Owners of small gardens want the lawn kept short without doing it themselves. Many can't or won't push a mower every week, and the robots now in the shops cost more than they will pay. We need a boundary-wire robotic lawn mower, sold as a set with its charging dock and a remote control.

It works unattended in a garden with trees, furniture, children and pets. It goes home to charge by itself and stays outdoors from spring to autumn, in rain, dew and wet clippings. The owner lays the wire, sets the cutting height by hand and sometimes carries the mower to another lawn. It has to pass between beds and stand on a shed shelf in winter. An obstacle must turn it back at a light touch. Lifting it or pressing stop must halt the blades. Safety follows IEC 60335-2-107.

| Need | Target or limit |
|---|---|
| Volume | 10,000 sets a year |
| Price | 450 euros in the shop, about 150 euros ex works |
| Cutting width | at least 250 mm |
| Cutting height | adjustable over at least 30 to 50 mm |
| Mower size | at most 650 long, 600 wide, 300 mm high |
| Mass of the whole set | at most 20 kg |
| Supply | 24 V on board, charged from 230 V mains |
| Running time | 2 h on a kept lawn |
| Slope | 30% |
| Lifting by one hand | 300 N upward |
| Force to register an obstacle | at most 25 N |
| Blades at rest after lift or stop | within 2 s |
| Openings in the side of the blade guard | keep out a 12 mm test finger |
| Weather | splashing water from any side (IPX4) |

**Design reasoning**

**What the slope and the price settle**

I allow the mower about 15 kg of the set's 20, so it weighs 147 N. On a 30% slope, gravity takes 42 N and rolling through grass about 14 N. On wheels of 122 mm radius that is 56 × 0.122 / 2 = 3.4 N m each. A 24 V brushed gear motor rated at 5 N m, with 8 N m peak, covers it. At 45 rpm the mower would cover 34 m a minute, but the controller holds it to half of that, for a child's sake.

Two driven wheels at the back and two castors at the front let it turn by wheel speed alone, with no steering gear. The batteries stand just ahead of the axle, which puts roughly three fifths of the weight on the drive wheels. Grip is then the limit: 56 N from about 85 N of wheel load needs a coefficient near 0.66, hence the studded rubber tyres.

A kept lawn should draw about 2.5 A, so two hours take 5 Ah. A lithium pack would be some kilograms lighter, but it needs cell protection and costs more. The mass limit leaves room for two 12 V, 7 Ah lead-acid blocks, and the price decides for them. The same argument gives brushed motors throughout and no encoders.

**Two small discs instead of one**

A single disc cutting 250 mm takes 250 mm of length. Two circles of about 142 mm, set 137 apart across and 50 along, take 192 mm and cut 279 mm. The single disc would stretch the mower from 573 to about 630 mm, close to the limit. At equal tip speed and thickness it would also store about (250 / 142)² = 3 times the energy of one small disc, all of it for one motor to stop. So I take two. The circles overlap by 5 mm across the path and still pass about 3 mm clear of each other.

Each disc is 3 mm steel, 114 mm across, driven directly at 4,000 rpm. It weighs 0.24 kg and stores about 34 J, which carries the blades through tufts that the motor's 0.1 N m would not. Two hardened blades swing on each disc, so they give way to a stone. On stop or lift, relays short the motors. I estimate 1.4 s to standstill.

One PA6-GF30 moulding is both blade guard and motor cups. Its skirt ends 3.75 mm below the blades at every height. The slots that let grass in are 7 mm wide at the top and about 9 at the bottom.

The whole cutter unit rides on two 8 mm rods and is lifted by an M10 screw, 15 mm either way from the middle. The bushes span 67 mm and the screw pulls 45 mm ahead of the rods, so the guide runs free up to a friction of 67 / (2 × 45) = 0.74. If the guard grounds, the 3 mm bridge between rods and screw may carry the mower. Its 22 mm bar is the weakest place: 147 / 2 × 34.5 / 33 mm³ gives 77 MPa in bending, and the twist from the screw's 45 mm lever raises that to about 120. A twofold jolt makes 240 MPa, so the bridge is S355, not soft sheet.

**Keeping the wheel off the gearbox**

A wheel carries about 44 N. I allow five times that for a drop off a paving edge: 220 N, 60 mm from the gearbox face. On the gearbox's own 8 mm shaft that means 262 MPa before the pin hole weakens it. A separate 12 mm axle in two 6001 bearings brings it down to 34 MPa, and the gearbox feels only torque. The axle slips over the gearbox shaft, whose 3 mm pin drives a slot in it.

The bearings need true seats and a stiff flange, so their housing is die-cast zinc, bored afterwards. At the wheel, a 4 mm cross pin bearing straight on plastic would press it with about 18 MPa. A sintered hexagon hub spreads 8 N m to about 5 MPa.

**A dry half and a wet half**

The chassis is one ABS moulding. Between the wheels it is a tub with 4 mm outer walls, closed by the shell on a foam seal that is squeezed from 4 to 2.6 mm. Batteries, main board and controls sit there. The nose is an open tray with drains, because castors, cutter motors and cutter lift all need holes. The sensor board there gets its own lidded box. A tall rib ties each drive pad to a screw tower, since the overhung wheels bend the wall inward under the seal.

The shell is ASA, for the sun. Ribs 14 mm deep lead the handle's pull to the front four of its six screw towers. The handle is PP-GF30 with a spine along its middle.

For obstacles I could float the whole shell, but then the 300 N lift would hang on the floating mounts. A separate PP band round the nose avoids that. It slides back 7 mm and swings about a post at the nose, so either flank can give way alone. Two springs of 0.7 mm wire with ten active coils give 0.64 N/mm each. Fitted 10 mm short they hold the band with 13 N, and the switches open after 1 to 2.7 mm, at 14 to 16 N head-on before friction. At rest the band holds the switches down, so a broken lead reads as a knock. Each castor stem drops 10 mm when the nose is lifted, and its magnet leaves a reed sensor.

**Finding the dock**

Two 8 mm pins on the bumper meet bronze wings 88 mm long and 40 high. Chocks stop the castors. Ribs that run from them toward the mouth stand about 43 mm or more inside the castors: they turn a stray castor outward, but they don't centre the mower. Wide wings are cheaper than precise guidance.

**Making and joining it**

At 10,000 a year moulds pay for the large housings, and bosses, ribs and seats come with them. A thermoformed shell would need every screw boss added. Flat metal parts are stamped and axles turned. Motors, bearings, castors, batteries, switches and charger are bought.

Leads from the nose enter the tub through slotted grommets that drop in with the plugs already on. The cutter leads have a loop for the height travel, and the shell's leads are long enough for it to stand beside the chassis. Rain and touch leads have a different plug from the 24 V key and stop leads, so they can't be swapped.

The guide bushes go in first, then the drive units from outside, then castors, switches, cutter unit, bumper, boards, batteries and controls. The shell closes from above with screws from below. Wheels, discs and blades come last, so blades are changed without opening anything.

**Check against the brief**

One thing that must change, as marked below, isn't yet in the model that follows, and it holds up its release.

- Cutting width: met, 279 mm. A strip of about 120 mm beside the mower stays uncut.
- Cutting height: met, 25 to 55 mm nominal. I estimate that the rear blade hangs 2.3 mm low, which still leaves over 52 at the top.
- Size: met, 573 × 522 × 251 mm over pins, stop button, bumper and handle.
- Mass: met, 17.6 kg estimated for the set.
- Supply: met, 24 V and a 230 V charger.
- Guard openings: met, about 9 mm at the widest.
- Slope: torque is enough; grip on wet grass is to be tested, and if it stays below the 0.66 needed, the tyres must get longer studs. With shorted windings alone it would creep on a steep bank, so springs close a brake on each drive motor when the power is off. Each has to hold 42 × 0.122 / 2 = 2.6 N m at the wheel and is bought for 5. The brakes cost extra and draw current while they are open.
- Running time: to be tested. Lead-acid gives less than its 7 Ah at this current, so 5 Ah leaves little reserve, and less as the blocks age. If they fall short, 9 Ah blocks of the same size must replace them. The drive brakes take an assumed 5 W each to open, but half the voltage then holds them, at a quarter of the power: 2.5 W for both. Half speed saves more than that, 14 N × 0.285 m/s = 4 W.
- Blade stop: missed if only the tail is lifted, since the castors stay down. A motion sensor on the main board must trip the relays then; telling a lift from a 30% bank, in the 0.6 s that stopping the blades leaves, has to be worked out. Otherwise to be tested, 1.4 s estimated. Nothing measures blade speed.
- Obstacle force: to be tested, about 16 N worked out head-on. The 7 mm stroke signals a knock; it doesn't cushion one at full speed. To spare a child, the controller halves the speed: ½ × 15 × 0.57² = 2.4 J becomes 0.6 J, but a charge mows half the area. The springs take only 17 N × 7 mm = 0.12 J of that, so the knock on a child's leg is still to be measured.
- 300 N lift: to be tested through handle, shell and screws.
- IPX4 and IEC 60335-2-107: to be tested. The charger is a desktop one without a splash rating, so it has to stand indoors, on its 5 m cord, and the instructions must say so.
- Volume: not shown yet. Moulding, stamping and bought drives suit 10,000 sets a year, but the press and assembly hours have to be worked out.
- Price: not costed; parts, moulds and labour have to be added up against the 150 euros before release. Lead-acid blocks, brushed motors and the missing encoders serve it.

With a height knob under the floor, the owner would have to reach beneath the mower, and nothing would ensure that it is off. So the height screw is turned from above, with a 5 mm hex key through an 8 mm hole in the deck, over the drained tray; between hump and handle there is no room for a knob. The key, a bought one that isn't modelled, comes in the box; it is 150 mm long, so that its cross handle turns above hump and handle. Each turn is 1.5 mm, counted from the end stop. Under the floor a smooth keeper holds the screw, with nothing on it to turn.

design.py (build123d, millimetres) builds the pieces and their assembly, and ends with product, the parts list, where each made piece names the folder of its shop programs. Its other words: bodies: what moves as one, the first standing still; joins: how the copies of a body hold; joints: a tree, each at 0 in the pose drawn; stops: copies that meet at the end of a range; couples: gears, screws, belts and cables; followers: pushed along until they touch; rolls: how it runs on the floor; springs: their two ends; cables: drawn only; order: each copy with the way it comes from, and how far; show: about six seconds of the product at work; along: threaded on before the wire is fixed; beside: lies by the product; yearly: how many are made in a year; spec: the ratings, loads, sizes and flows of such a product; drives: what moves each axis. Part 1 of 4:

FILE: design.py
"""Boundary-wire robot lawn mower with its charging dock and remote control. The nose points to -x; the origin is on the ground under the drive axle."""
import math
from functools import cache

from build123d import *


WALL, DRAFT, RIB_DRAFT = 3, 1, 0.6
SIDES = (-1, 1)  # left, right

# Shell: a round nose with a domed deck, a step, and a crowned hump between the wheels
SHELL_WALL, NOSE_X, NOSE_R, SKIRT_Z = 3.5, -148, 256, 104
LEANS = (3, 9, 2, 5)  # of the nose, the sides and the tail, and that by which the tail's corners tighten
SIDE_Y, TAIL_X, TAIL_R, WAIST_R, TIP_R = 189, 143, 103, 45, 7
SHOULDER = ((-188, 254), (-145, 189))  # rear edge of each wing
DECK_X, DECK_TOP, DECK_R = -100, 190, 820
STEP = ((90, -101, 217), (260, -38, 177))  # height, centre and radius of the step's face
CROWN = ((-330, 184), (-270, 208), (-207, 226), (-150, 236), (-90, 241), (-20, 241), (40, 234), (90, 218), (155, 194))
CROWN_TOP, CROWN_R = 241, 1200
BROW_R, FOOT_R, EDGE_R = 16, 9, 5
CREST_FROM, CREST_TIP, CREST_HALF, CREST_RISE = -190, 6, 90, 0.8  # raised tongue round the handle; it rises at this angle
BUMPS = ((-207, 62), (-179, 61), (-151, 58), (-124, 53), (-96, 46), (-69, 36), (-44, 23), (-29, 0))
BUMP_R, BUMP_SUNK = 7, 3.2
FLUTES = (((68, 0), (132, 0)), ((58, 54), (130, 70)), ((42, 122), (108, 135)))  # from tip to tip
FLUTE_R, FLUTE_SLOPE = 300, 24  # the radius of a flute's keel, and the slope of its flanks
HEM = ((-150, SKIRT_Z), (-112, 122))  # lower edge, rising behind the wings
ARCH_R = 36
PANEL_GAP_Y, PANEL_GAP_Z = 96, 178  # opening for the controls in the tail
RAIN = ((82, 86), (82, 103))  # rain electrodes, sunk in one shallow trough in the tail, whose water joins them
RAIN_Z, RAIN_TROUGH, RAIN_RING_DEEP = 213.5, 9.4, 0.8
PEG_X, PEG_Z = -152, 247.5  # locates the handle
ROOF_RIB_H, ROOF_RIBS_X, DECK_RIB_R, DECK_RIB_END = 14, (-83, -14, 30), 222, 110  # ribs take the handle's pull to the screw towers, and brace deck and crown
VENT_X, VENT_Z, VENT_D = -107, 243.5, 3.6  # a collar under the handle's tail: the tub breathes here, and the touch wire goes in

# Handle: x, half width and top; its underside follows the shell at both ends and arches between them
HANDLE = ((-393, 5, 140), (-388, 13, 147), (-377, 18, 159), (-360, 20, 175), (-335, 20, 194), (-305, 20, 214), (-270, 20, 231),
          (-235, 20, 241), (-205, 20, 247), (-170, 19, 251), (-135, 16, 251), (-105, 11, 249), (-82, 4, 246))
GRIP_FROM, GRIP_TO, GRIP = -366, -222, ((-335, 172), (-300, 196), (-260, 215))
HANDLE_WALL, HANDLE_SPINE = 3, (-384, -162)  # a rib along its middle ties the screw bosses into the grip
HANDLE_RIBS, TOUCH_Y, TOUCH_D, TOUCH_DEEP = (-330, -300, -270), 6, 1.2, 7  # slots in the ribs hold the touch sensor's wire inside the grip
HANDLE_SCREWS = ((-366, 151), (-207, 231), (-182, 235))  # x, and the height at which handle and shell meet

# Drive wheels; z is along the axle, outward from the tyre's face
AXLE_Z, TRACK_Y = 122, 244
TYRE_R, TYRE_W, RIM_R, RIM_W, LIP_R, LIP_T = 117, 48, 107, 39, 103, 5
TYRE_STRETCH, TYRE_HEEL_R = 2.1, 110  # its bore is 2 % under the rim, and opens out behind it
LUGS, LUG_W, LUG_R, LUG_Z = 5, 6, 103.2, -32  # the tyre's lugs drop into notches in the rim's inner edge: they drive it and keep it on
STUD_ROWS, STUD_D, STUD_TIP = 15, 8.5, 4.5
STUDS = ((-14, 138), (-24, 132), (-34, 126))  # one slanted row: z and angle
SPOKES, SPOKE_ANGLE, SPOKE_DEEP, SPOKE_SLOPE, SPOKE_R, WHEEL_WALL = 5, 96, 13, 33, 16, 3.5  # each spoke is a round-backed channel, whose flanks lean at this slope
WINDOW_APEX, WINDOW_ANGLE, WINDOW_R, WINDOW_NOSE_R, WINDOW_CORNER_R = 13, 25, 93, 22, 12
DOME_TOP, DOME_R, BEZEL_R = -1.2, 900, 97.5  # the spokes fall from the hub and run in under the rim's bezel
SPOKE_RIB_Z, HUB_RIB_Z = -26, -21
CAP_D, CAP_SEAT_R, CAP_LIP, HUB_FLOOR, HUB_END = 64, 27, 0.52, -13, -32
CAP_FINGER_W, CAP_BARB, CAP_CATCH_Z, CAP_END_Z = 8, 0.45, -6.8, -9.6  # four fingers hold the hub cap
HEX_AF, HEX_FROM, HEX_TO = 24, HUB_END + 0.5, HUB_FLOOR - 0.2  # the metal hub that takes the cross pin's torque into the wheel

# Drive unit, measured along the axle from the gearbox's face
AXLE_D, COUPLING_D, MOTOR_SHAFT_D, MOTOR_PCD, MOTOR_BOSS_D = 12, 22, 8, 32, 22
PLATE_T, FLANGE_W, FLANGE_BOLTS = 2.5, 58, 44
AXLE_FROM, BORE_TO, BEARINGS_AT, BEARING_D, BEARING_W = 4.5, 24, (15, 30), 28, 8
SEAL_AT, SEAL_D, HOUSING_END, CROSS_PIN_AT, CROSS_PIN_D, CROSS_PIN_L = 40, 30, 47, 55, 4, 24
DRIVE_PIN_AT, DRIVE_PIN_D, DRIVE_PIN_L, DRIVE_SLOT_W, DRIVE_SLOT_TO = 8, 3, 20, 3.06, 10.5
SHOULDER_D, END_PLAY = 16, 0.2
BRAKE_D, BRAKE_L, DRIVE_TAB = 28, 21, 17  # a spring-closed brake behind each drive motor, between the motor's tabs
GROOVE_AT = BEARINGS_AT[1] + BEARING_W + END_PLAY
O_RING_D, O_RING_CORD, O_RING_DEEP = 48, 1.5, 1.15  # squeezed by 23 %

# Chassis: a splash-proof tub between the wheels and a drained tray under the nose
FLOOR_Z, RIM_Z, TRAY_Z, TRAY_R = 75, 186, 100, 245
TUB_Y, TUB_FRONT, TUB_BACK, TUB_R = 160, -115, 100, 45
TUB_WALL, FRONT_WALL = 4, 2.5
FLOOR_TOP = FLOOR_Z + TUB_WALL
PAD_RIB_KNEE, PAD_RIB_Z = (33, 148), 160  # a tall rib ties each drive pad to a rear screw tower, so that the wall stays under the seal
GUIDE_RIB_T, GUIDE_RIB_Z, GUIDE_RIB_Y = 2.4, 104, -140  # ribs fore and aft of each guide keep the blades level; the left one passes the motor's collar and meets the tub at this y
DRAINS = ((-355, 56), (-185, 185), (-130, 124), (-130, 144))
TOWERS = ((-286, 94, 130), (-156, 150, 194), (66, 126, 188))  # shell screws: x, y and the height at which tower and boss meet
GROMMETS_Y, GROMMET_H, GROMMET_SLOT = (-104, 0, 104), 13, 12  # the leads drop in with their plugs on
GROMMET_Z = RIM_Z - GROMMET_H
SEAL_H, SEAL_LIP, SEAL_SQUEEZE = 4, 1, 1.4
AXLE_LEN = TRACK_Y + HUB_FLOOR - TUB_Y

# Bumper and charging pins. The band slides back on a post at the nose and swings about it, so that either flank gives way on its own
BUMPER_R, BUMPER_Z, BUMPER_TOP, BUMPER_END, SHELF_R, BUMPER_TRAVEL = 265, 65, 103, -193, 236, 7
SHELF_LIP = 3  # turns the rain off the shell outward
SLIDER_D, SLIDER_WASHER = 9, 20
PIVOT, FRONT_SLIDER, REAR_SLIDER = (-364, 0, 0.15), (-324, 123, 1.2), (-214, 205, 3)  # x, y and side play; at rest the band lies against the rear pair
SLIDERS = (PIVOT, FRONT_SLIDER, REAR_SLIDER)
BUMPER_SWING = round(math.degrees(BUMPER_TRAVEL / 2 / REAR_SLIDER[1]), 2)
SPRING_Y, SPRING_Z, SPRING_X, SPRING_D, SPRING_FITTED, SPRING_FREE = 92, 96, -361, 7.6, 24, 34
# The resting band holds each lever down, and frees it after 1 to 2.7 mm
SWITCH_AT, SWITCH_HOLES, SWITCH_T, LEVER_PRESSED, LEVER_TIP, LEVER_LIFT = (-200, 186, 88), 9.5, 6.4, 7.75, 7.4, 18
FINGER_X, FINGER_Y = SWITCH_AT[0] + LEVER_PRESSED, SWITCH_AT[1] + LEVER_TIP
CABLE_FORK = (-215, 116, 116)
PIN_Y, PIN_Z, PIN_D, PIN_TIP = 52, 91, 8, -426
PIN_SEAT, PIN_PAD, PIN_STUD, PIN_THREAD = -400, 4, 5, 16  # the pins ride on the bumper, held in its band and in a pad behind, so that a head-on knock trips it too

# Castors
CASTOR_AT, CASTOR_D, CASTOR_W, CASTOR_TRAIL, CASTOR_TURN = (-256, 191), 63, 32, 20, -48
STEM_D, STEM_BOSS_Z, CASTOR_DROP, STEM_TOP = 10, 98, 10, 113
REED_OFFSET, REED_ASIDE, REED_HOLES, REED_Z, MAGNET_D, MAGNET_H = 14, 6, 18, 117, 4, 2  # one end of the reed lies 2 mm over the magnet
REEDS = [(CASTOR_AT[0] + REED_OFFSET, side * (CASTOR_AT[1] - REED_ASIDE)) for side in SIDES]

# Cutter unit, set to its middle height
ROTORS = ((-203, 68.5), (-153, -68.5))
BRIDGE_AT, BRIDGE_TURN, GUIDE_PITCH, SCREW_AHEAD = (-231, -30), 197.5, 113, 45
BRIDGE_PLAN = Location(BRIDGE_AT, BRIDGE_TURN)
BRIDGE_HOLES = ((0, GUIDE_PITCH / 2), (0, -GUIDE_PITCH / 2), (SCREW_AHEAD, 0))
*GUIDES, HEIGHT_SCREW_AT = [tuple((BRIDGE_PLAN * Pos(*at)).position)[:2] for at in BRIDGE_HOLES]
HEIGHT_PITCH, HEIGHT_TRAVEL = 1.5, 15
SCALE_TURN, SCALE_STEP, SCALE_W, SCALE_T = 60, 5, 20, 2  # a stepped gauge on the shield rises through the floor, whose underside reads the cutting height on it
BLADE_Z, BLADE_L, BLADE_W, BLADE_T, BLADE_HOLE, BLADE_HEEL, BLADE_CORNER, BLADE_PIVOT_R = 40, 35, 18, 0.8, 6.3, 10, 3, 46
DISC_Z, DISC_R, DISC_BORE, HUB_Z, HUB_BOLTS_R = 41, 57, 14, 44, 13
SHIELD_Z, SHIELD_R, SKIRT_DROP, CUP_R, CUP_H = 56, 77.5, 20, 27, 46  # the skirt ends 3.75 below the blades at every height
COMB, COMB_PITCH, COMB_SLOT = ((110, 260), (140, 250)), 10, 7  # from and to which angle slots let the grass in; a 12 mm finger stays out
CUTTER_MOTOR_D, CUTTER_MOTOR_L, CUTTER_PCD = 52, 78, 38
ROD_D, ROD_FOOT, GUIDE_TOP, BUSH_D, BUSH_L = 8, 55, 142, 12, 12  # the bushes span 67 and the screw lifts 45 ahead of them: free up to a friction of 0.7
BRIDGE_T, BRIDGE_BAR, BRIDGE_ARM, BRIDGE_WEB, BRIDGE_DROP, BRIDGE_R = 3, 22, 44, 19, 30, 3
BRIDGE_Z = GUIDE_TOP + HEIGHT_TRAVEL + 1
NUT_Z = BRIDGE_Z - BRIDGE_DROP
SCREW_SEAT_Z, THREAD_FROM, SCREW_TOP, KEEPER_Z, KEEPER_D = 90, 99, 153, 61, 15
SOCKET_AF, SOCKET_DEEP, KEY_HOLE_D = 5, 6, 8  # a hex key turns the screw from above, through a hole in the deck
HEIGHT_NUT_H, END_NUT_H = 6, 5
END_NUTS_Z = (NUT_Z - HEIGHT_TRAVEL - HEIGHT_NUT_H - END_NUT_H, NUT_Z + HEIGHT_TRAVEL + BRIDGE_T)  # they take the hand's torque at both ends of the travel
SHIELD_TOP = SHIELD_Z + WALL
SCALE_PLACE = Location(ROTORS[0], SCALE_TURN - 90) * Pos(0, SHIELD_R - 4)
WAVE_H, NUT_HOLE = 0.8, 14
KEEPER_TOP = FLOOR_Z - WAVE_H
SCREW_FOOT, FOOT_TAP, FOOT_DRILL = KEEPER_Z + 2, 10, 12.5  # an M4 screw holds the keeper on, against the wave washer and a grounded shield

# Batteries, boards and controls
BATTERY, BATTERY_X, BATTERY_GAP, PAD_T = (65, 151, 94), -61, 2.4, 2  # each well is 153 long; a foam pad takes up what the block leaves
BATTERY_TOP = FLOOR_TOP + PAD_T + BATTERY[2]
CLAMP_T, CLAMP_FOOT_Z, CLAMP_HOLES = 2, 111, [(x, y) for x in (-43, 43) for y in (-15, 15)]
CLAMP_SCREWS = [(BATTERY_X + x, y) for x, y in CLAMP_HOLES]
BOARD_T, BOARD_Z = 1.6, 88
MAIN_X, MAIN_SIZE, MAIN_HOLES = 59, (66, 210), [(x, y) for x in (-28, 28) for y in (-100, 0, 100)]
MAIN_PLUGS = {"left cutter": (-25, -80), "battery": (-25, -54), "left drive": (-25, -27), "left brake": (-25, -12), "right brake": (-25, 12), "right drive": (-25, 27), "charge": (-25, 54), "right cutter": (-25, 80),
              "touch": (27, -80), "key": (27, -62), "keypad": (27, -36), "nose": (27, 24), "stop": (27, 62), "rain": (27, 80)}
SENSE_PITCH = 2  # JST PH plugs for rain and touch, unlike the XH plugs that carry 24 V to key and stop button
SENSOR_PLUGS = {"main": (10, 0), "left bumper": (-10, -24), "right bumper": (-10, 24), "left lift": (10, -56), "right lift": (10, 56)}
KEYPAD_PLUG = (-53, 0)
DOCK_PLUGS = {"supply": (-16, -6), "loop": (-16, 6), "left contact": (16, -26), "right contact": (16, 26), "panel": (16, 0)}
SENSOR_X, SENSOR_SIZE, SENSOR_HOLES = -318, (32, 150), [(0, y) for y in (-45, 45)]
BOX, BOX_Z, BOX_GROMMETS_Y, LID_T, LID_SKIRT = (39, 157), 122, (-56, 0, 56), 2, 5  # a lidded box keeps spray and clippings off the sensor board
LID_SIZE, LID_SCREWS = (BOX[0] + 12, BOX[1] + 22), [(0, side * (BOX[1] / 2 + 2.4)) for side in SIDES]
PANEL_Z, PANEL_SIZE, PANEL_WINDOW, PANEL_SWITCH_Y, PANEL_T, GASKET_T = 150, (208, 66), (180, 42), 75, 2.5, 2
PANEL_BOLTS = [(x, y) for x in (-96, -32, 32, 96) for y in (-27, 27)]
STOP_RISE, STOP_BOSS_D = 16, 31  # the stop button stands on a boss, so that its head is proud of the tail
PANEL_KEYS = [(x, y) for x in (35, 50) for y in (-8, 8)]
KEYPAD_SIZE, KEYPAD_HOLES, DISPLAY_AT, DISPLAY = (118, 38), [(x, side * y) for x, y in ((-54, 14), (42.5, 15.5)) for side in SIDES], (-16, 0), (62, 22)
KEY_D, KEY_OVAL, KEY_FLANGE, KEY_H, KEY_SQUEEZE, KEY_WEB, KEY_PIP = 11, 17, 1.8, 5, 0.6, 0.5, 2.7  # the pip rests just clear of a PTS810 switch, 2.5 high
SPACER_D, LENS_SIZE, LENS_T, SMALL_HOLE = 6.6, (72, 32), 0.5, 2.7

# Dock, measured from the foot of its tower
DOCK_AT, DOCK_TURN = (-622, -23, 0), 1.2
DOCK_EDGE = ((272, 227), (215, 225), (124, 211), (38, 185), (-45, 143), (-100, 92), (-118, 0))
DOCK_MOUTH, DOCK_H, RAMP_FROM, RAMP_END_H = 292, 10, 160, 5
CHOCK, CHOCK_H, GUIDE_H, CHOCK_END_H = ((167, 198), (167, 131), (220, 131), (283, 96)), 28, 26, 16  # the slanted ribs turn a stray castor outward, until both pins are on their wings
GUIDE_GUSSETS = (190, 211)
PEG_HOLES = ((247, 216),)
HOOD_Y, HOOD_BACK, HOOD_ARC, HOOD_R, HOOD_LEAN, HOOD_Z, HOOD_SLOPE, HOOD_WALL = 113, -110, 290, 33, 2.5, 190, 11, 3.5
FITTING_Z, LOOP_POSTS_X, FITTING_HOLES = 62, (-50, -31), (12.2, 4.3, 4.3)  # the supply socket in the back, and two loop posts in the right side
VISOR = ((74, 198), (36, 169), (11, 140), (0, 104), (-3, 60))
FACE_X, FACE_Z = -12, 124
DOCK_TOWERS = ((-52, 70, 154),)
FIN_Y, CONTACT_H, CONTACT_WING_H, CONTACT_T, CONTACT_BOLTS = 9.5, 28, 40, 0.4, (-40, -28)
CONTACT_Z = 107  # as high as the pins stand with the castors up on the plate
CONTACT_ROOT, CONTACT_KNEE, CONTACT_WING, CONTACT_ANGLE = -58, 13, 88, 70
FIN_END, CONTACT_EYE = -46, -52  # the lead is bolted to the strip behind the fin, metal on metal
DIAL_X, DIAL_TIP, DIAL_Y, STRIP_X, STRIP = -92, -44, 64, -6, (18, 190)
DIAL_DEEP, DIAL_RIM, LAMPS_X = 3, 3.5, (-82, -60)
DOCK_BOARD_X, DOCK_BOARD_Z, DOCK_BOARD_SIZE, DOCK_BOARD_HOLES = -76, 18, (46, 96), [(0, -43), (0, 43)]

# Remote control, mains brick, wire and pegs
REMOTE, REMOTE_WALL, REMOTE_AT, REMOTE_TURN = (156, 62, 18), 1.8, (-641, -351), 54
ROUND_KEYS = [(41 + x, y) for x, y in ((14, 0), (-14, 0), (0, 14), (0, -14))]
OVAL_KEYS = [(x, y) for x in (-3, 12) for y in (-15, 15)]
STOP_KEY, HOME_KEY = (-63, 19), (63, -19)
REMOTE_SCREWS, REMOTE_BOARD_SIZE = ((-50, 0), (41, 0)), (148, 54)
BRICK, BRICK_AT, BRICK_TURN, PLUG_AT, PLUG_TURN = (160, 84, 54), (-910, -13), 28, (-930, -184), -48
COIL_AT, COIL_TURN, COIL_PITCH, COIL_LEAN = (-679, -249, 69.4), 52, 7, 39
COIL_SIZE, COIL_EYE, COIL_REACH = (88, 69, 50), (53, 11), 85  # half sizes of the hank's core and of its eye, and the latitude up to which it is wound
WIRE_D, WIRE_RISE = 2.8, 3.3
COIL_LAYERS = ((10, 28, 20), (9, 34, 170), (8, 38, 300))  # the outer layers cross: turns, tilt, and where the tilt is highest
CARD_T, CARD_TOP, CARD_FOLD, CARD_BEND, CARD_FLAP = 2.5, 59, -63, 41.5, 78
BAG_AT, FILM_T, ZIP_FROM, ZIP_PITCH = (-634, -532), 0.6, 13, 5
BAG = ((0, 0), (52, 0), (115, -8), (173, -27), (215, -43), (226, 24), (241, 84), (261, 90), (286, 141), (273, 206), (93, 277), (49, 144))
BULGE, BULGE_BOW, BULGE_H = ((5, 3), (210, -38), (228, 80), (33, 81)), 14, 26
FOLDS = ((12, 27, 3), (-24, 41, 2.4), (70, 46, 1.8))  # heading, pitch and depth
PEG_L, PEG_W, PEG_T, PEG_HEAD, PEG_BARBS = 120, 5, 3.5, 15, (-12, -26, -40)
PEGS = (((124, 60, 0), (103, 53, 180), (122, 40, -2), (114, 30, 177), (128, 14, -5)), ((122, 50, 4), (110, 41, 182), (128, 25, -4), (126, 17, 173)), ((124, 42, -7), (120, 32, 170), (130, 15, -11)))  # layer on layer

PILOT = {4.2: 3.2, 2.9: 2.25, 2.2: 1.7}  # cored holes for thread-forming screws

def tan(degrees):
    return math.tan(math.radians(degrees))


def both(places):
    """The places, and their mirror images across the middle plane."""
    return [(x, s * y, *rest) for x, y, *rest in places for s in (SIDES if y else (1,))]


def post(x, y, root, tip, d, draft=DRAFT):
    """A round boss or core pin from height root to tip, d across at its tip."""
    way = math.copysign(1, tip - root)
    return Solid.make_cone(d / 2 + abs(tip - root) * tan(draft), d / 2, abs(tip - root), Plane((x, y, root), z_dir=(0, 0, way)))


def rib(a, b, root, tip, t=2, draft=RIB_DRAFT):
    """A straight rib from a to b, t thick at its tip."""
    a, b, grow = Vector(*a), Vector(*b), 2 * abs(tip - root) * tan(draft)
    with BuildPart() as part:
        for z, more in ((root, grow), (tip, 0)):
            with BuildSketch(Plane((a + b) / 2 + Vector(0, 0, z), x_dir=b - a, z_dir=(0, 0, 1))):
                Rectangle((b - a).length + more, t + more)
        loft(ruled=True)
    return part.part


def turned(*profile):
    """A body of revolution about z, from its (radius, z) corners."""
    with BuildPart() as part:
        with BuildSketch(Plane.XZ):
            with BuildLine():
                Polyline(profile, close=True)
            make_face()
        revolve(axis=Axis.Z)
    return part.part


def across(*profile, half=400):
    """A side view of (x, z) corners, drawn out across the whole width."""
    with BuildPart() as part:
        with BuildSketch(Plane.XZ):
            with BuildLine():
                Polyline(profile, close=True)
            make_face()
        extrude(amount=half, both=True)
    return part.part


def surface(body, x, y):
    """The highest point of a body over x, y."""
    return max((point for point, _ in body.find_intersection_points(Axis((x, y, 0), (0, 0, 1)))), key=lambda point: point.Z)


def tower(x, y, root, tip, inset=0):
    """A hollow screw tower's outside, or with an inset the well that the screw goes up."""
    return post(x, y, root - inset, tip - inset, 15 - 1.6 * inset)


# ---------------------------------------------------------------- shell and handle

def shoulder_x(y, inset):
    (ax, ay), (bx, by) = SHOULDER
    return ax + (bx - ax) * (y - ay) / (by - ay) - inset * math.hypot(bx - ax, by - ay) / (ay - by)


def plan(nose_r, shoulder, side_y, tail_x, tail_r, waist_r, tip_r):
    """The mushroom outline that shell and chassis share."""
    with BuildSketch() as sketch:
        with Locations((NOSE_X, 0)):
            Circle(nose_r)
        wings = [(shoulder_x(y, shoulder), y) for y in (100, 300)] + [(-450, 300)]
        Polygon(*wings, *[(x, -y) for x, y in wings[::-1]], align=None, mode=Mode.INTERSECT)
        with Locations((-200, 0)):
            Rectangle(tail_x + 200, 2 * side_y, align=(Align.MIN, Align.CENTER))
        fillet(sketch.vertices().group_by(Axis.X)[-1], tail_r)
        fillet([v for v in sketch.vertices() if v.X < 0 and abs(abs(v.Y) - side_y) < 0.01], waist_r)
        fillet([v for v in sketch.vertices() if abs(v.Y) > nose_r - 25], tip_r)
    return sketch.sketch.face()


@cache
def crown(inset):
    """The hump's top: its side profile, swung about an axis far below."""
    axis = Axis((0, 0, CROWN_TOP - CROWN_R), (1, 0, 0))
    with BuildPart() as part:
        with BuildSketch(Plane.XZ):
            with BuildLine():
                line = Spline(CROWN, mode=Mode.PRIVATE)
                top = Spline([line @ (k / 12) + (line % (k / 12)).rotate(Axis.Z, -90) * inset for k in range(13)])
                Polyline(top @ 1, ((top @ 1).X, 20), ((top @ 0).X, 20), top @ 0)
            make_face()
        revolve(axis=axis, revolution_arc=36)
    return part.part.rotate(axis, -18)


def step_form(inset):
    """All that lies behind the step's face."""
    with BuildPart() as step:
        for z, x, r in STEP:
            r -= 1.12 * inset
            with BuildSketch(Plane.XY.offset(z)):
                with BuildLine():
                    ThreePointArc((x, r), (x - r, 0), (x, -r))
                    Polyline((x, -r), (200, -r), (200, r), (x, r))
                make_face()
        loft(ruled=True)
    return step.part


def deck_form(inset):
    """The dome of the nose."""
    with BuildPart() as deck:
        with BuildSketch(Plane.XZ):
            with Locations((DECK_X, DECK_TOP - DECK_R)):
                Circle(DECK_R - inset)
            with Locations((DECK_X, 50)):
                Rectangle(340, 200, align=(Align.MIN, Align.MIN), mode=Mode.INTERSECT)
        revolve(axis=Axis((DECK_X, 0, 0), (0, 0, 1)))
    return deck.part


@cache
def shell_form(inset):
    """The shell as a solid, set in from its outside by inset."""
    with BuildPart() as sides:
        for z in (95, 255):
            nose, side, tail, corner = (inset / math.cos(math.radians(lean)) + (z - SKIRT_Z) * tan(lean) for lean in LEANS)
            with BuildSketch(Plane.XY.offset(z)):
                add(plan(NOSE_R - nose, side, SIDE_Y - side, TAIL_X - tail, TAIL_R - corner, WAIST_R + side, TIP_R - inset))
        loft(ruled=True)
    with BuildPart() as form:
        add(crown(inset))
        add(step_form(inset), mode=Mode.INTERSECT)
        fillet([e for e in form.edges() if e.center().Z > 195 and e.center().X < TUB_BACK], BROW_R - inset)
        add(deck_form(inset))
        add(sides.part, mode=Mode.INTERSECT)
        fillet([e for e in form.edges() if all(abs((e @ t - Vector(DECK_X, 0, DECK_TOP - DECK_R)).length - DECK_R + inset) < 0.01 and (e @ t).Z > 148 for t in (0, 0.5, 1)) and (e @ 0.5).X < -170 and e.length > 100], FOOT_R + inset)
        walls = sides.part.shell()
        tops = [e for f in form.faces() if walls.distance_to(f.position_at(0.5, 0.5)) > 0.01 for e in f.edges() if all(walls.distance_to(e @ t) < 0.01 for t in (0.2, 0.5, 0.8))]
        fillet(tops, EDGE_R - inset)
    return form.part


@cache
def crest(inset):
    """The tongue that rises out of the crown behind the handle; inside, it starts where it has risen a little."""
    front = CREST_FROM - 5 + 8 * inset
    with BuildPart() as part:
        for z, grow in ((222, 14), (250, -8)):
            tip, half = CREST_TIP + grow - 1.3 * inset, CREST_HALF + grow - 3 * inset
            with BuildSketch(Plane.XY.offset(z)):
                with BuildLine():
                    Bezier((front, half), (2 * tip - front, 0), (front, -half))
                    Line((front, -half), (front, half))
                make_face()
        loft(ruled=True)
        add(crown(inset).rotate(Axis((CREST_FROM, 0, 229), (0, 1, 0)), -CREST_RISE), mode=Mode.INTERSECT)
    return part.part


def flute(ends, inset):
    """A shallow V whose keel is an arc: it runs out to a point at both ends."""
    a, b = (surface(crown(0), x, y) for x, y in ends)
    middle, along = (a + b) / 2, (b - a).normalized()
    aside = along.cross(Vector(0, middle.Y, middle.Z - CROWN_TOP + CROWN_R)).normalized()
    up, keel, half = aside.cross(along), FLUTE_R + inset / math.cos(math.radians(FLUTE_SLOPE)), 16
    centre = middle + up * math.sqrt(FLUTE_R ** 2 - (b - middle).length ** 2)
    return Plane(centre, x_dir=up, z_dir=aside) * turned((0, -half), (keel - half * tan(FLUTE_SLOPE), -half), (keel, 0), (keel - half * tan(FLUTE_SLOPE), half), (0, half))


@cache
def shell_body(inset):
    """The shell's form with its crest and the fan of flutes in the tail."""
    with BuildPart() as part:
        add(shell_form(inset))
        add(crest(inset))
        for ends in zip(*(both(places) for places in zip(*FLUTES))):
            add(flute(ends, inset), mode=Mode.SUBTRACT)
    return part.part


@cache
def under_hem(lift=0):
    """All that lies below the shell's lower edge."""
    hem_z = HEM[-1][1]
    with BuildPart() as part:
        with BuildSketch(Plane.XZ):
            Polygon((-520, 0), (260, 0), (260, hem_z), *HEM[::-1], (-520, SKIRT_Z), align=None)
            with Locations((0, AXLE_Z - 4)):
                Circle(ARCH_R)
        extrude(amount=400, both=True)
        with BuildSketch(Plane.YZ.offset(TUB_BACK + 8)) as gap:
            Polygon((-PANEL_GAP_Y - 12, 100), (PANEL_GAP_Y + 12, 100), (PANEL_GAP_Y, PANEL_GAP_Z), (-PANEL_GAP_Y, PANEL_GAP_Z), align=None)
            fillet(gap.vertices().group_by(Axis.Y)[-1], 10)
        extrude(amount=152 - 8)
    return part.part.moved(Location((0, 0, lift)))


def tub_rim(outer, inner):
    """A band along the top of the tub's wall, between two distances from its outer face."""
    with BuildSketch() as band:
        for inset, mode in ((outer, Mode.ADD), (inner, Mode.SUBTRACT)):
            with BuildSketch(mode=Mode.PRIVATE) as one:
                with Locations(((TUB_FRONT + TUB_BACK) / 2, 0)):
                    Rectangle(TUB_BACK - TUB_FRONT - 2 * inset, 2 * (TUB_Y - inset))
                fillet(one.vertices().group_by(Axis.X)[-1], TUB_R - inset)
            add(one.sketch, mode=mode)
    return band.sketch.face()


def roof_ribs():
    """A ring and rays under the deck, and rays and cross ribs under the crown.."""
    (front, _), (middle, _), _ = HANDLE_SCREWS
    end = Vector(DECK_RIB_R, 0).rotate(Axis.Z, DECK_RIB_END)
    with BuildPart() as deck:
        add([rib((front, 0), (x, y), 185, 120) for x, y, _ in both(TOWERS[:1])])
        add([rib((x, y), (NOSE_X + end.X, math.copysign(end.Y, y)), 185, 120) for x, y, _ in both(TOWERS[:1])])
        with Locations((NOSE_X, 0)):
            add(turned((DECK_RIB_R - 0.9, 115), (DECK_RIB_R + 0.9, 115), (DECK_RIB_R + 1.5, 175), (DECK_RIB_R - 1.5, 175)))
        add(across((NOSE_X + end.X - 2, 100), (200, 100), (200, 200), (NOSE_X + end.X - 3.5, 200)), mode=Mode.SUBTRACT)
        add(deck_form(SHELL_WALL + ROOF_RIB_H), mode=Mode.SUBTRACT)
    with BuildPart() as hump:
        add([rib((middle, 0), (x, y), 250, 195) for x, y, _ in both(TOWERS[1:2])])
        add([rib((middle, 0), (PEG_X - 8, 0), 250, 195), *(rib((x, 2 - TUB_Y), (x, TUB_Y - 2), 250, 200) for x in ROOF_RIBS_X)])
        add(crown(SHELL_WALL + ROOF_RIB_H), mode=Mode.SUBTRACT)
    return [deck.part, hump.part]


def rain_trough(floor, wide, draft):
    """An oblong round both electrodes, so wide at its floor."""
    a, b = map(Vector, RAIN)
    with BuildPart() as trough:
        for z in (floor, RAIN_Z + 10):
            with BuildSketch(Plane.XY.offset(z)):
                SlotCenterPoint((a + b) / 2, b, wide + 2 * (z - floor) * tan(draft))
        loft(ruled=True)
    return trough.part


@cache
def make_shell():
    wall, bumps = SHELL_WALL, [surface(shell_body(0), x, y) - Vector(0, 0, BUMP_SUNK) for x, y in both(BUMPS)]
    seats = [(x, 0, z) for x, z in HANDLE_SCREWS] + [(x, y, RAIN_Z) for x, y in RAIN]
    with BuildPart() as inside:  # ribs and bosses
        with BuildSketch(Plane.XY.offset(RIM_Z + SEAL_H - SEAL_SQUEEZE)):
            add(tub_rim(0.3, 2.7))
        extrude(amount=60, taper=-0.55)
        add([post(x, y, 250, z, 8.4, RIB_DRAFT) for x, y, z in both(TOWERS)])
        add([post(x, 0, z + 4, z - wall - ROOF_RIB_H - 8, 14.4) for x, z in HANDLE_SCREWS])
        add([post(x, y, RAIN_Z + 9, RAIN_Z - wall - 2.6, 15) for x, y in RAIN])
        add(rib(*RAIN, RAIN_Z + 9, RAIN_Z - wall, RAIN_TROUGH + 5))
        add(roof_ribs())
        add(shell_body(wall / 2), mode=Mode.INTERSECT)
    with BuildPart() as shell:
        add(shell_body(0))
        with Locations(bumps):
            Sphere(BUMP_R)
        add([post(x, 0, z - 16, z, 13) for x, z in HANDLE_SCREWS])
        add([post(PEG_X, 0, 230, PEG_Z, 6, 3), post(VENT_X, 0, 230, VENT_Z, VENT_D + 3.2, 3)])
        add(shell_body(wall), mode=Mode.SUBTRACT)
        add(under_hem(), mode=Mode.SUBTRACT)
        with Locations([p + Vector(0, 0, -1.2) for p in bumps]):
            Sphere(BUMP_R - wall + 0.8, mode=Mode.SUBTRACT)
        add(inside.part)
        add([post(x, 0, z - 30, z - wall, 9.4) for x, z in HANDLE_SCREWS], mode=Mode.SUBTRACT)
        add(rain_trough(RAIN_Z, RAIN_TROUGH, 3), mode=Mode.SUBTRACT)
        for place in RAIN:  # a seat for each electrode's seal, and a pocket that holds its M4 nut
            add(post(*place, RAIN_Z + 1, RAIN_Z - RAIN_RING_DEEP, 6.4), mode=Mode.SUBTRACT)  # O-ring 4 x 1, squeezed by a fifth
            with BuildSketch(Plane.XY.offset(RAIN_Z - wall)):
                with Locations(place):
                    RegularPolygon(3.6, 6, major_radius=False)
            extrude(amount=-3, taper=-DRAFT, mode=Mode.SUBTRACT)
        add(post(VENT_X, 0, VENT_Z + 1, VENT_Z - 9, VENT_D), mode=Mode.SUBTRACT)
        with Locations(HEIGHT_SCREW_AT):  # for the hex key that sets the cutting height
            Cylinder(KEY_HOLE_D / 2, 2 * DECK_TOP, mode=Mode.SUBTRACT)
        with Locations(seats):
            Cylinder(2.25, 8, mode=Mode.SUBTRACT)
        add([post(x, y, z - 1, surface(shell_form(wall), x, y).Z - 1, PILOT[4.2] - 0.3, 0.5) for x, y, z in both(TOWERS)], mode=Mode.SUBTRACT)
    return shell.part


@cache
def under_handle(lift=0):
    """All that lies below the handle's rim."""
    on_shell = lambda a, b: [(x, surface(shell_body(0), x, 0).Z + 0.1) for x in (a + (b - a) * k / 6 for k in range(7))]
    front, rear = on_shell(HANDLE[0][0] + 1, GRIP_FROM), on_shell(GRIP_TO, HANDLE[-1][0] + 4)
    with BuildPart() as part:
        with BuildSketch(Plane.XZ):
            with BuildLine():
                Spline(front)
                Spline(front[-1], *GRIP, rear[0])
                Spline(rear)
                Polyline(rear[-1], (0, rear[-1][1]), (0, 50), (-470, 50), (-470, front[0][1]), front[0])
            make_face()
        extrude(amount=90, both=True)
    return part.part.moved(Location((0, 0, lift)))


@cache
def handle_form(inset):
    """The handle as a solid that runs on below its rim."""
    top, half = (Spline([(row[0], row[k]) for row in HANDLE], mode=Mode.PRIVATE) for k in (2, 1))
    first, last = HANDLE[0][0] + 1.6 * inset, HANDLE[-1][0] - 4 * inset
    at = lambda line, x: line.find_intersection_points(Axis((x, 0, 0), (0, 1, 0)))[0]
    with BuildPart() as part:
        for k in range(25):
            x = first + (last - first) * (0.001 + 0.998 * (0.3 * k / 24 + 0.35 * (1 - math.cos(math.pi * k / 24))))
            crest_at = at(top, x)
            high = crest_at.Y - inset / top.tangent_at(crest_at).X
            wide, low = at(half, x).Y - inset, crest_at.Y - 30
            with BuildSketch(Plane.YZ.offset(x)):
                with BuildLine():
                    Bezier((-wide - 1, low), (-wide, high), (0, high), weights=[1, 1.1, 1])
                    Bezier((0, high), (wide, high), (wide + 1, low), weights=[1, 1.1, 1])
                    Line((wide + 1, low), (-wide - 1, low))
                make_face()
        loft()
    return part.part


def touch_slots():
    """Where the touch sensor's wire passes the handle's ribs."""
    return [(x, TOUCH_Y, handle_top(x) - TOUCH_DEEP) for x in HANDLE_RIBS]


def handle_top(x):
    (a, _, low), (b, _, high) = next(pair for pair in zip(HANDLE, HANDLE[1:]) if pair[1][0] >= x)
    return low + (high - low) * (x - a) / (b - a)


def handle_spine():
    """It clears the shell and the posts that the handle stands on.."""
    first, last = HANDLE_SPINE
    with BuildPart() as spine:
        for x in (first + (last - first) * k / 8 for k in range(9)):
            with BuildSketch(Plane.YZ.offset(x)):
                Polygon((-0.9, handle_top(x) - 32), (0.9, handle_top(x) - 32), (1.3, handle_top(x) + 4), (-1.3, handle_top(x) + 4), align=None)
        loft(ruled=True)
        add([under_handle(3), *(post(x, 0, z - 16, z + 1, 14.5, 3) for x, z in HANDLE_SCREWS)], mode=Mode.SUBTRACT)
    return spine.part


@cache
def make_handle():
    with BuildPart() as bosses:
        add([handle_spine(), *(post(x, 0, z + 32, z, 9.6) for x, z in HANDLE_SCREWS)])
        for x, y, z in touch_slots():
            add(rib((x, -22), (x, 22), 250, surface(under_handle(), x, 0).Z + 4, 1.4))
            add(rib((x - 3, y), (x + 3, y), z - 30, z + TOUCH_D, TOUCH_D + 0.1), mode=Mode.SUBTRACT)
        add(handle_form(HANDLE_WALL / 2), mode=Mode.INTERSECT)
    with BuildPart() as handle:
        add(handle_form(0))
        add(under_handle(), mode=Mode.SUBTRACT)
        add(handle_form(HANDLE_WALL), mode=Mode.SUBTRACT)
        add(bosses.part)
        add([post(x, 0, z - 1, surface(handle_form(HANDLE_WALL), x - 1.6, 0).Z, PILOT[4.2] - 0.15, 0.5) for x, z in HANDLE_SCREWS], mode=Mode.SUBTRACT)
    return handle.part


# ---------------------------------------------------------------- chassis and bumper

def wall_in(z):
    """How far the chassis wall has leant in at height z."""
    return (RIM_Z - z) * tan(DRAFT)


CONTROLS = Plane((TUB_BACK - wall_in(PANEL_Z), 0, PANEL_Z), x_dir=(0, 1, 0), z_dir=(1, 0, -tan(DRAFT)))
FLANGE_HOLES = [(x * FLANGE_BOLTS / 2, y * FLANGE_BOLTS / 2) for x in SIDES for y in SIDES]


def drive_plane(side):
    """The face that a drive unit is bolted to."""
    return Plane((0, side * TUB_Y, AXLE_Z), x_dir=(1, 0, 0), z_dir=(0, side, 0))


@cache
def chassis_form(inset):
    with BuildPart() as part:
        with BuildSketch(Plane.XY.offset(RIM_Z + 20)):
            d = inset + wall_in(RIM_Z + 20)
            add(plan(TRAY_R - d, 14 + d, TUB_Y - d, TUB_BACK - d, TUB_R - d, 5 + d, 12 - d))
        extrude(amount=FLOOR_Z + inset - RIM_Z - 20, taper=DRAFT)
        fillet(part.faces().sort_by(Axis.Z)[0].edges(), 8 - inset)
    return part.part


def over_rim(drop=0):
    """All that lies above the chassis wall, which falls from the tub to the tray."""
    rim = ((-520, TRAY_Z), (-150, TRAY_Z), (TUB_FRONT - 2, RIM_Z - 9), (TUB_FRONT - 0.1, RIM_Z - 7), (TUB_FRONT, RIM_Z), (260, RIM_Z))
    return across(*[(x + drop, z - drop) for x, z in rim], (260, 320), (-520, 320))


@cache
def side_holes(side):
    """The openings for one drive unit."""
    with BuildPart() as part:
        with BuildSketch(drive_plane(side).offset(-8)):
            Circle(22)
            with Locations(FLANGE_HOLES):
                Circle(2.75)
        extrude(amount=12)
    return part.part


def o_ring_groove():
    return ring(O_RING_D - 0.2, O_RING_D + 3.8, O_RING_DEEP)


def lead_notches(grow=0):
    """Where the charging pins' leads pass the tray's wall."""
    return [rib((-396 - grow, side * 41), (-376, side * 41), TRAY_Z + 1, PIN_Z - 6 - grow, 38 + grow, 2) for side in SIDES]


@cache
def panel_holes():
    with BuildPart() as part:
        with BuildSketch(Plane.YZ.offset(TUB_BACK - 6)):
            with Locations((0, PANEL_Z)):
                RectangleRounded(*PANEL_WINDOW, 4)
                with Locations(PANEL_BOLTS):
                    Circle(2.3)
        extrude(amount=10)
    return part.part


def grommet_outline(grow=0):
    """A slot that opens toward the rim."""
    r, high = GROMMET_SLOT / 2 + grow, GROMMET_H
    with BuildSketch() as sketch:
        with BuildLine():
            ThreePointArc((-r, 0), (0, -r), (r, 0))
            Polyline((r, 0), (r + 0.5, high), (-r - 0.5, high), (-r, 0))
        make_face()
    return sketch.sketch.face()


GROMMETS = [Plane((x, y, rim - GROMMET_H), x_dir=(0, 1, 0), z_dir=(1, 0, 0)).location
            for x, ys, rim in ((TUB_FRONT + FRONT_WALL / 2, GROMMETS_Y, RIM_Z), (SENSOR_X + BOX[0] / 2, BOX_GROMMETS_Y, BOX_Z)) for y in ys]


def sensor_box():
    with BuildPart() as box:
        for side, mode in ((1, Mode.ADD), (-1, Mode.SUBTRACT)):
            with BuildSketch(Plane.XY.offset(BOX_Z)):
                with Locations((SENSOR_X, 0)):
                    RectangleRounded(BOX[0] + side * FRONT_WALL, BOX[1] + side * FRONT_WALL, 4 + side * FRONT_WALL / 2)
            extrude(amount=FLOOR_TOP - 1 - BOX_Z, taper=-side * RIB_DRAFT, mode=mode)
    return box.part


def lid_post_wells(grow=0):
    """The lid's posts are cored from below, up to the floor of their screw holes."""
    return [post(SENSOR_X + x, y, FLOOR_Z - 1, BOX_Z - 10 * PILOT[2.9] - 2 + grow, 3.2 + 2 * grow) for x, y in LID_SCREWS]


def pad_rib(side, root):
    """It leaves the wall squarely, clear of the flange nuts, and turns at an ejector post toward the rear screw tower.."""
    knee, end = ((x, side * y) for x, y, *_ in (PAD_RIB_KNEE, TOWERS[2]))
    return [rib((knee[0], side * TUB_Y), knee, root, PAD_RIB_Z), post(*knee, root, PAD_RIB_Z, 3, RIB_DRAFT), rib(knee, end, root, PAD_RIB_Z)]


def guide_ribs(root):
    """From each guide back to the tub's front wall, and forward to a screw tower or the sensor box.."""
    left, right = GUIDES
    (tower_x, tower_y, _), wall_x = TOWERS[0], TUB_FRONT + FRONT_WALL / 2
    runs = ((left, (wall_x, GUIDE_RIB_Y)), (left, (tower_x, -tower_y)), ((SENSOR_X + BOX[0] / 2, right[1]), (wall_x, right[1])))
    return [rib(a, b, root, GUIDE_RIB_Z, GUIDE_RIB_T) for a, b in runs]

@cache
def make_chassis():
    root = FLOOR_TOP - 1
    board_posts = [(MAIN_X + x, y) for x, y in MAIN_HOLES] + [(SENSOR_X + x, y) for x, y in SENSOR_HOLES]
    switch_posts = [(x, y + s * SWITCH_HOLES / 2, z) for x, y, z in both([SWITCH_AT]) for s in SIDES]
    reed_posts = [(x, y + s * REED_HOLES / 2) for x, y in REEDS for s in SIDES]
    screwed = [(x, y, BOARD_Z, 2.9) for x, y in board_posts] + [(*p, 2.2) for p in switch_posts] + [(x, y, REED_Z, 2.9) for x, y in reed_posts]
    screwed += [(x, y, CLAMP_FOOT_Z, 4.2) for x, y in CLAMP_SCREWS] + [(x, y, BUMPER_TOP + 0.3, 4.2) for x, y, _ in both(SLIDERS)]
    screwed += [(SENSOR_X + x, y, BOX_Z, 2.9) for x, y in LID_SCREWS]
    with BuildPart() as inside:
        add(rib((TUB_FRONT + FRONT_WALL / 2, -TUB_Y), (TUB_FRONT + FRONT_WALL / 2, TUB_Y), root, RIM_Z, FRONT_WALL, 0.52))
        add([post(x, y, root, z, 2 * d + 0.6) for x, y, z, d in screwed])
        add([tower(x, y, root, z) for x, y, z in both(TOWERS)])
        add([post(x, y, root, 90, 2 * CUP_R + 15) for x, y in ROTORS])
        add([post(x, y, root, GUIDE_TOP, BUSH_D + 4.6, RIB_DRAFT) for x, y in GUIDES])
        add([rib(*GUIDES, root, GUIDE_RIB_Z), post(*HEIGHT_SCREW_AT, root, SCREW_SEAT_Z, 16), sensor_box()])
        add([*guide_ribs(root), *(part for side in SIDES for part in pad_rib(side, root))])
        add([post(x, y, root, STEM_BOSS_Z, STEM_D + 6) for x, y in both([CASTOR_AT])])
        back, front = BATTERY_X + BATTERY[0] / 2 + 1.8, BATTERY_X - BATTERY[0] / 2 - 1.8
        add([rib((x, -TUB_Y), (x, TUB_Y), root, 92) for x in (back, front)])  # battery well
        add(rib((back, 0), (front, 0), root, 91, BATTERY_GAP - 0.6))
        for x, y in CLAMP_SCREWS:
            add(rib((x, y), (back, y), root, CLAMP_FOOT_Z - 2) if x > BATTERY_X else rib((TUB_FRONT + 1, y), (front, y), root, CLAMP_FOOT_Z - 2))
        x, y = CLAMP_SCREWS[-1]
        add(rib((x, -y), (x, y), root, CLAMP_FOOT_Z - 2))
        for x, y, _ in both(SLIDERS):  # the bumper's tabs ride on the cross ribs; the long ones take a knock
            add(rib((x, y - 12), (x, y + 12), root, TRAY_Z))
            add(rib((x, y), (x + 26, y), root, TRAY_Z - 0.5, 2.4))
        for side in SIDES:
            x, y = CASTOR_AT  # ribs that carry the castor's load to the tub
            add(rib((x, side * y), (x - 14, side * (y + 24)), root, 94))
            add(rib((x, side * y), (x - 30, side * (y - 45)), root, 92))
            add(rib((x, side * y), (TOWERS[1][0], side * TOWERS[1][1]), root, 92))
            seat = SPRING_X + SPRING_FITTED
            add([rib((SPRING_X + 1, side * SPRING_Y + s * 5.2), (seat + 1, side * SPRING_Y + s * 5.2), root, TRAY_Z - 0.3) for s in SIDES])
            add(rib((SPRING_X + 1, side * SPRING_Y), (seat + 1, side * SPRING_Y), root, SPRING_Z - SPRING_D / 2 - 0.1))
            add(rib((seat + 1.05, side * SPRING_Y - 6.2), (seat + 1.05, side * SPRING_Y + 6.2), root, TRAY_Z - 0.3))
            x, y, z = CABLE_FORK
            add(rib((x, side * y - 9), (x, side * y + 9), root, z))
        add(chassis_form(WALL / 2), mode=Mode.INTERSECT)
    with BuildPart() as chassis:
        add(chassis_form(0))
        for side in SIDES:
            with BuildSketch(drive_plane(side)):
                RectangleRounded(FLANGE_W + 2, FLANGE_W + 2, 7)
            extrude(amount=-3)
        add(over_rim(), mode=Mode.SUBTRACT)
        add(chassis_form(TUB_WALL), mode=Mode.SUBTRACT)
        add(inside.part)
        add([post(x, y, z + 1, max(z - 10 * PILOT[d], FLOOR_TOP), PILOT[d] - 0.2, 0.5) for x, y, z, d in screwed], mode=Mode.SUBTRACT)
        add([*(tower(x, y, FLOOR_Z, z, WALL) for x, y, z in both(TOWERS)), *lid_post_wells()], mode=Mode.SUBTRACT)
        with Locations(both(TOWERS)):
            Cylinder(2.3, 8, mode=Mode.SUBTRACT)
        add([post(x, y, 92, FLOOR_Z - 1, 2 * CUP_R + 9.4) for x, y in ROTORS], mode=Mode.SUBTRACT)
        with Locations([(x, y, FLOOR_Z) for x, y in both(DRAINS)]):
            Cylinder(3, 3 * TUB_WALL, mode=Mode.SUBTRACT)
        with Locations(SCALE_PLACE * Pos(0, 0, FLOOR_Z)):
            Box(SCALE_W + 4, SCALE_T + 4, 3 * TUB_WALL, mode=Mode.SUBTRACT)
        seat = BUSH_D / 2 - 0.04
        with Locations(GUIDES):
            add(turned((0, 70), (seat, 70), (seat, FLOOR_Z + BUSH_L), (5.2, FLOOR_Z + BUSH_L), (5.5, GUIDE_TOP - BUSH_L), (seat, GUIDE_TOP - BUSH_L), (seat, GUIDE_TOP + 1), (0, GUIDE_TOP + 1)), mode=Mode.SUBTRACT)
        add([post(x, y, STEM_BOSS_Z + 1, FLOOR_Z - 1, STEM_D + 0.2, 0.5) for x, y in both([CASTOR_AT]) + [HEIGHT_SCREW_AT]], mode=Mode.SUBTRACT)
        forks = [rib((x - 3, y), (x + 3, y), z + 1, z - 12, 10, 2) for x, y, z in both([CABLE_FORK])]
        add([*lead_notches(), *forks, *(side_holes(side) for side in SIDES), panel_holes()], mode=Mode.SUBTRACT)
        for place in GROMMETS:
            extrude(place * grommet_outline(), amount=3, both=True, mode=Mode.SUBTRACT)
        add([drive_plane(side).offset(-O_RING_DEEP) * o_ring_groove() for side in SIDES], mode=Mode.SUBTRACT)
    return chassis.part


def make_sensor_lid():
    """Its skirt laps over the box's wall.."""
    with BuildPart() as lid:
        for inset, mode in ((0, Mode.ADD), (LID_T, Mode.SUBTRACT)):
            with BuildSketch(Plane.XY.offset(-LID_SKIRT)):
                RectangleRounded(LID_SIZE[0] - 2 * inset, LID_SIZE[1] - 2 * inset, 7 - inset)
            extrude(amount=LID_SKIRT + LID_T - inset, taper=DRAFT, mode=mode)
        fillet(lid.edges().group_by(Axis.Z)[-1], 1.5)
        with Locations(LID_SCREWS):
            Cylinder(1.6, 3 * LID_T, mode=Mode.SUBTRACT)
    return lid.part


def make_seal():
    """Closed-cell sponge, stuck on the tub's rim."""
    with BuildPart() as seal:
        with BuildSketch() as band:
            add(tub_rim(-SEAL_LIP, TUB_WALL))
            fillet(band.vertices().filter_by_position(Axis.X, TUB_FRONT - 9, TUB_FRONT + 9), 2)
        extrude(amount=SEAL_H)
    return seal.part


def bumper_pin_holes():
    start = NOSE_X - BUMPER_R - 5
    with BuildPart() as part:
        for d, end in ((PIN_D + 0.2, PIN_SEAT), (PIN_STUD + 0.3, PIN_SEAT + PIN_PAD + 3)):
            with BuildSketch(Plane.YZ.offset(start)):
                with Locations([(s * PIN_Y, PIN_Z) for s in SIDES]):
                    Circle(d / 2)
            extrude(amount=end - start)
    return part.part


@cache
def make_bumper():
    shelf_z, lean, post_d = BUMPER_TOP - WALL, (BUMPER_TOP - BUMPER_Z) * tan(2), SLIDER_D + 0.12
    with BuildPart() as bumper:
        with BuildSketch(Plane.XZ) as section:
            Polygon((BUMPER_R - WALL, BUMPER_Z), (BUMPER_R, BUMPER_Z), (BUMPER_R - lean, BUMPER_TOP), (SHELF_R + 2, BUMPER_TOP), (SHELF_R + 1.8, BUMPER_TOP + SHELF_LIP), (SHELF_R + 0.2, BUMPER_TOP + SHELF_LIP),
                    (SHELF_R, shelf_z), (BUMPER_R - lean - WALL, shelf_z), align=None)
            fillet(section.vertices().sort_by_distance((BUMPER_R, BUMPER_TOP))[0], 2.5)
        revolve(axis=Axis.Z)
        bumper.part = bumper.part.moved(Location((NOSE_X, 0, 0)))
        add(across((BUMPER_END, 50), (200, 50), (200, 110), (BUMPER_END - 2, 110)), mode=Mode.SUBTRACT)
        with BuildSketch(Plane.XY.offset(shelf_z)):  # tabs
            for x, y, _ in both(SLIDERS):
                way = Vector(x - NOSE_X, y).normalized()
                with Locations(Location(Vector(x - BUMPER_TRAVEL / 2, y) + way * 7, math.degrees(math.atan2(way.Y, way.X)))):
                    RectangleRounded(42, 32, 5)
            for side in SIDES:
                with Locations((SPRING_X - 11, side * SPRING_Y)):
                    Rectangle(SPRING_FITTED + 13, 15, align=(Align.MIN, Align.CENTER))
                with Locations((FINGER_X + 5, side * (FINGER_Y + 6))):
                    RectangleRounded(24, 24, 3, align=(Align.MAX, Align.CENTER))
            for x, y, play in both(SLIDERS):
                spare = 0 if abs(y) == REAR_SLIDER[1] else 0.6
                with Locations((x - (BUMPER_TRAVEL - spare) / 2, y)):
                    RectangleRounded(post_d + BUMPER_TRAVEL + spare, post_d + 2 * play, 2, mode=Mode.SUBTRACT)
        extrude(amount=WALL)
        for side in SIDES:  # fingers on the springs and on the switches
            add(rib((SPRING_X - 1.55, side * SPRING_Y - 3.6), (SPRING_X - 1.55, side * SPRING_Y + 3.6), shelf_z + 1, SPRING_Z - 3.4, 3))
            add(rib((FINGER_X + 1.55, side * FINGER_Y - 4), (FINGER_X + 1.55, side * FINGER_Y + 4), shelf_z + 1, SWITCH_AT[2] + 1, 3))
            pad, y = PIN_SEAT + PIN_PAD / 2 - 0.11, side * PIN_Y  # behind each pin, tied to the band by two webs
            add(rib((pad, y - 8.5), (pad, y + 8.5), shelf_z + 1, PIN_Z - 7, PIN_PAD))
            add([rib((pad, y + s * 7), (pad - 14, y + s * 7), shelf_z + 1, PIN_Z - 6.5) & Pos(NOSE_X) * ring(0, 2 * BUMPER_R - 5, BUMPER_TOP) for s in SIDES])
        add(bumper_pin_holes(), mode=Mode.SUBTRACT)
    return bumper.part


def make_bumper_spring():
    return turned((SPRING_D / 2 - 0.7, 0), (SPRING_D / 2, 0), (SPRING_D / 2, SPRING_FITTED), (SPRING_D / 2 - 0.7, SPRING_FITTED))


def make_charging_pin():
    r, stud, tip = PIN_D / 2, PIN_STUD / 2, PIN_SEAT - PIN_TIP
    return turned((0, -PIN_THREAD), (stud - 0.5, -PIN_THREAD), (stud, 0.5 - PIN_THREAD), (stud, 0), (r, 0), (r, tip - 1), (r - 1, tip), (0, tip))


# ---------------------------------------------------------------- wheels and drive units

def windows(grow, top, taper):
    """The five openings between the spokes, so much wider at the spokes' back edge, and opening out toward the face."""
    grow += (top + SPOKE_DEEP) * tan(taper)
    apex = WINDOW_APEX - grow / math.sin(math.radians(WINDOW_ANGLE))
    with BuildPart() as one:
        with BuildSketch(Plane((0, 0, top), x_dir=(1, 0, 0), z_dir=(0, 0, -1))) as window:
            Polygon((apex, 0), *[(130, s * (130 - apex) * tan(WINDOW_ANGLE)) for s in SIDES], align=None)
            with Locations(Rotation(0, 0, 180)):
                Circle(WINDOW_R + grow, mode=Mode.INTERSECT)
            fillet(window.vertices().group_by(Axis.X)[-1], WINDOW_CORNER_R + grow)
            fillet(window.vertices().sort_by(Axis.X)[0], WINDOW_NOSE_R + grow)
        extrude(amount=top + SPOKE_DEEP + 10, taper=taper)
    return [one.part.rotate(Axis.Z, SPOKE_ANGLE + (k + 0.5) * 360 / SPOKES) for k in range(SPOKES)]


@cache
def wheel_form(inset):
    """The wheel as a solid that is closed behind its spokes; with an inset, the room behind its face."""
    back, rim, lip, centre = -RIM_W - inset, RIM_R - inset, LIP_R - 0.8 * inset, Vector(0, 0, DOME_TOP - DOME_R)
    with BuildPart() as spokes:
        with Locations(centre):
            Sphere(DOME_R - inset, rotation=(0, 90, 0))
        add(ring(0, 260, 30, -SPOKE_DEEP - 9), mode=Mode.INTERSECT)
        add(windows(inset / math.cos(math.radians(SPOKE_SLOPE)) - 0.8, 0, SPOKE_SLOPE), mode=Mode.SUBTRACT)
        fillet([e for wire in spokes.faces().filter_by(GeomType.SPHERE)[0].inner_wires() for e in wire.edges()], SPOKE_R - inset)
        add(ring(0, 2 * BEZEL_R + 4.4, 30, -SPOKE_DEEP - 1), mode=Mode.INTERSECT)
    with BuildPart() as form:
        add(turned((0, -SPOKE_DEEP), (WINDOW_R - 1 + 1.1 * inset, -SPOKE_DEEP), (BEZEL_R + 0.55 * inset, -1 - inset), (lip - (not inset), -1 - inset), (lip, -2 - inset), (lip + 0.1, -LIP_T - inset),
                   (rim - 0.4, -LIP_T - inset), (rim, back), (0, back)))
        add(spokes.part)
        if inset:
            add(post(0, 0, 1, HUB_FLOOR + WALL - inset * WALL / WHEEL_WALL, 2 * (CAP_SEAT_R + inset)), mode=Mode.SUBTRACT)
        else:
            add(post(0, 0, -5, -1.5, CAP_D + 1, 20))
    return form.part


def round_rim(inner, outer, root, tip, wide):
    """One block for each of the tyre's lugs."""
    return [rib(a, b, root, tip, wide, 3) for a, b in zip(polar(inner, LUGS, 180 / LUGS), polar(outer, LUGS, 180 / LUGS))]


def rim_notches():
    return round_rim(RIM_R - 6, RIM_R + 2, -RIM_W - 1, LUG_Z, LUG_W + 0.2)


@cache
def make_wheel():
    with BuildPart() as webs:  # behind the spokes and round the axle
        add([rib(a, b, -2, SPOKE_RIB_Z, 2) for a, b in zip(polar(CAP_SEAT_R + 2, SPOKES, SPOKE_ANGLE), polar(RIM_R, SPOKES, SPOKE_ANGLE))])
        add(wheel_form(WHEEL_WALL / 2), mode=Mode.INTERSECT)
        with BuildSketch(Plane.XY.offset(HUB_RIB_Z)):
            Circle(CAP_SEAT_R + 2.8)
            Circle(CAP_SEAT_R + 0.8, mode=Mode.SUBTRACT)
        extrude(amount=HUB_FLOOR + 1 - HUB_RIB_Z, taper=-DRAFT)
        with BuildSketch(Plane.XY.offset(HUB_END)):
            RegularPolygon(HEX_AF / 2 + 2.8, 6, major_radius=False)
        extrude(amount=HUB_FLOOR + 1 - HUB_END, taper=-RIB_DRAFT)
        add([rib(a, b, HUB_FLOOR + 1, HUB_RIB_Z) for a, b in zip(polar(HEX_AF / 2 + 2, 6, 30), polar(CAP_SEAT_R + 2, 6, 30))])
    with BuildPart() as wheel:
        add(wheel_form(0))
        add(wheel_form(WHEEL_WALL), mode=Mode.SUBTRACT)
        add(windows(0, -SPOKE_DEEP + 5, DRAFT), mode=Mode.SUBTRACT)
        add(webs.part)
        r, wide, floor = CAP_SEAT_R, CAP_SEAT_R + CAP_LIP, HUB_FLOOR + WALL  # the hub cap's seat, with the lip that it snaps behind
        add(turned((0, 0), (wide, 0), (wide, -1.5), (r, CAP_CATCH_Z + 0.6), (r, CAP_CATCH_Z), (wide, CAP_CATCH_Z - 0.6), (wide - 0.03, floor), (0, floor)), mode=Mode.SUBTRACT)
        down = Vector(1, 0).rotate(Axis.Z, SPOKE_ANGLE)
        add(rib(down * (r - 1), down * (CAP_D / 2 + 2), 0, -2.5, 6, 5), mode=Mode.SUBTRACT)  # a screwdriver lifts the cap here
        with BuildSketch(Plane.XY.offset(HUB_FLOOR)):
            RegularPolygon(HEX_AF / 2 + 0.02, 6, major_radius=False)
        extrude(amount=HUB_END - 1 - HUB_FLOOR, taper=-0.5, mode=Mode.SUBTRACT)
        add(rim_notches(), mode=Mode.SUBTRACT)
        with Locations((0, 0, HUB_FLOOR)):
            Cylinder(2.75, 8, mode=Mode.SUBTRACT)
    return wheel.part
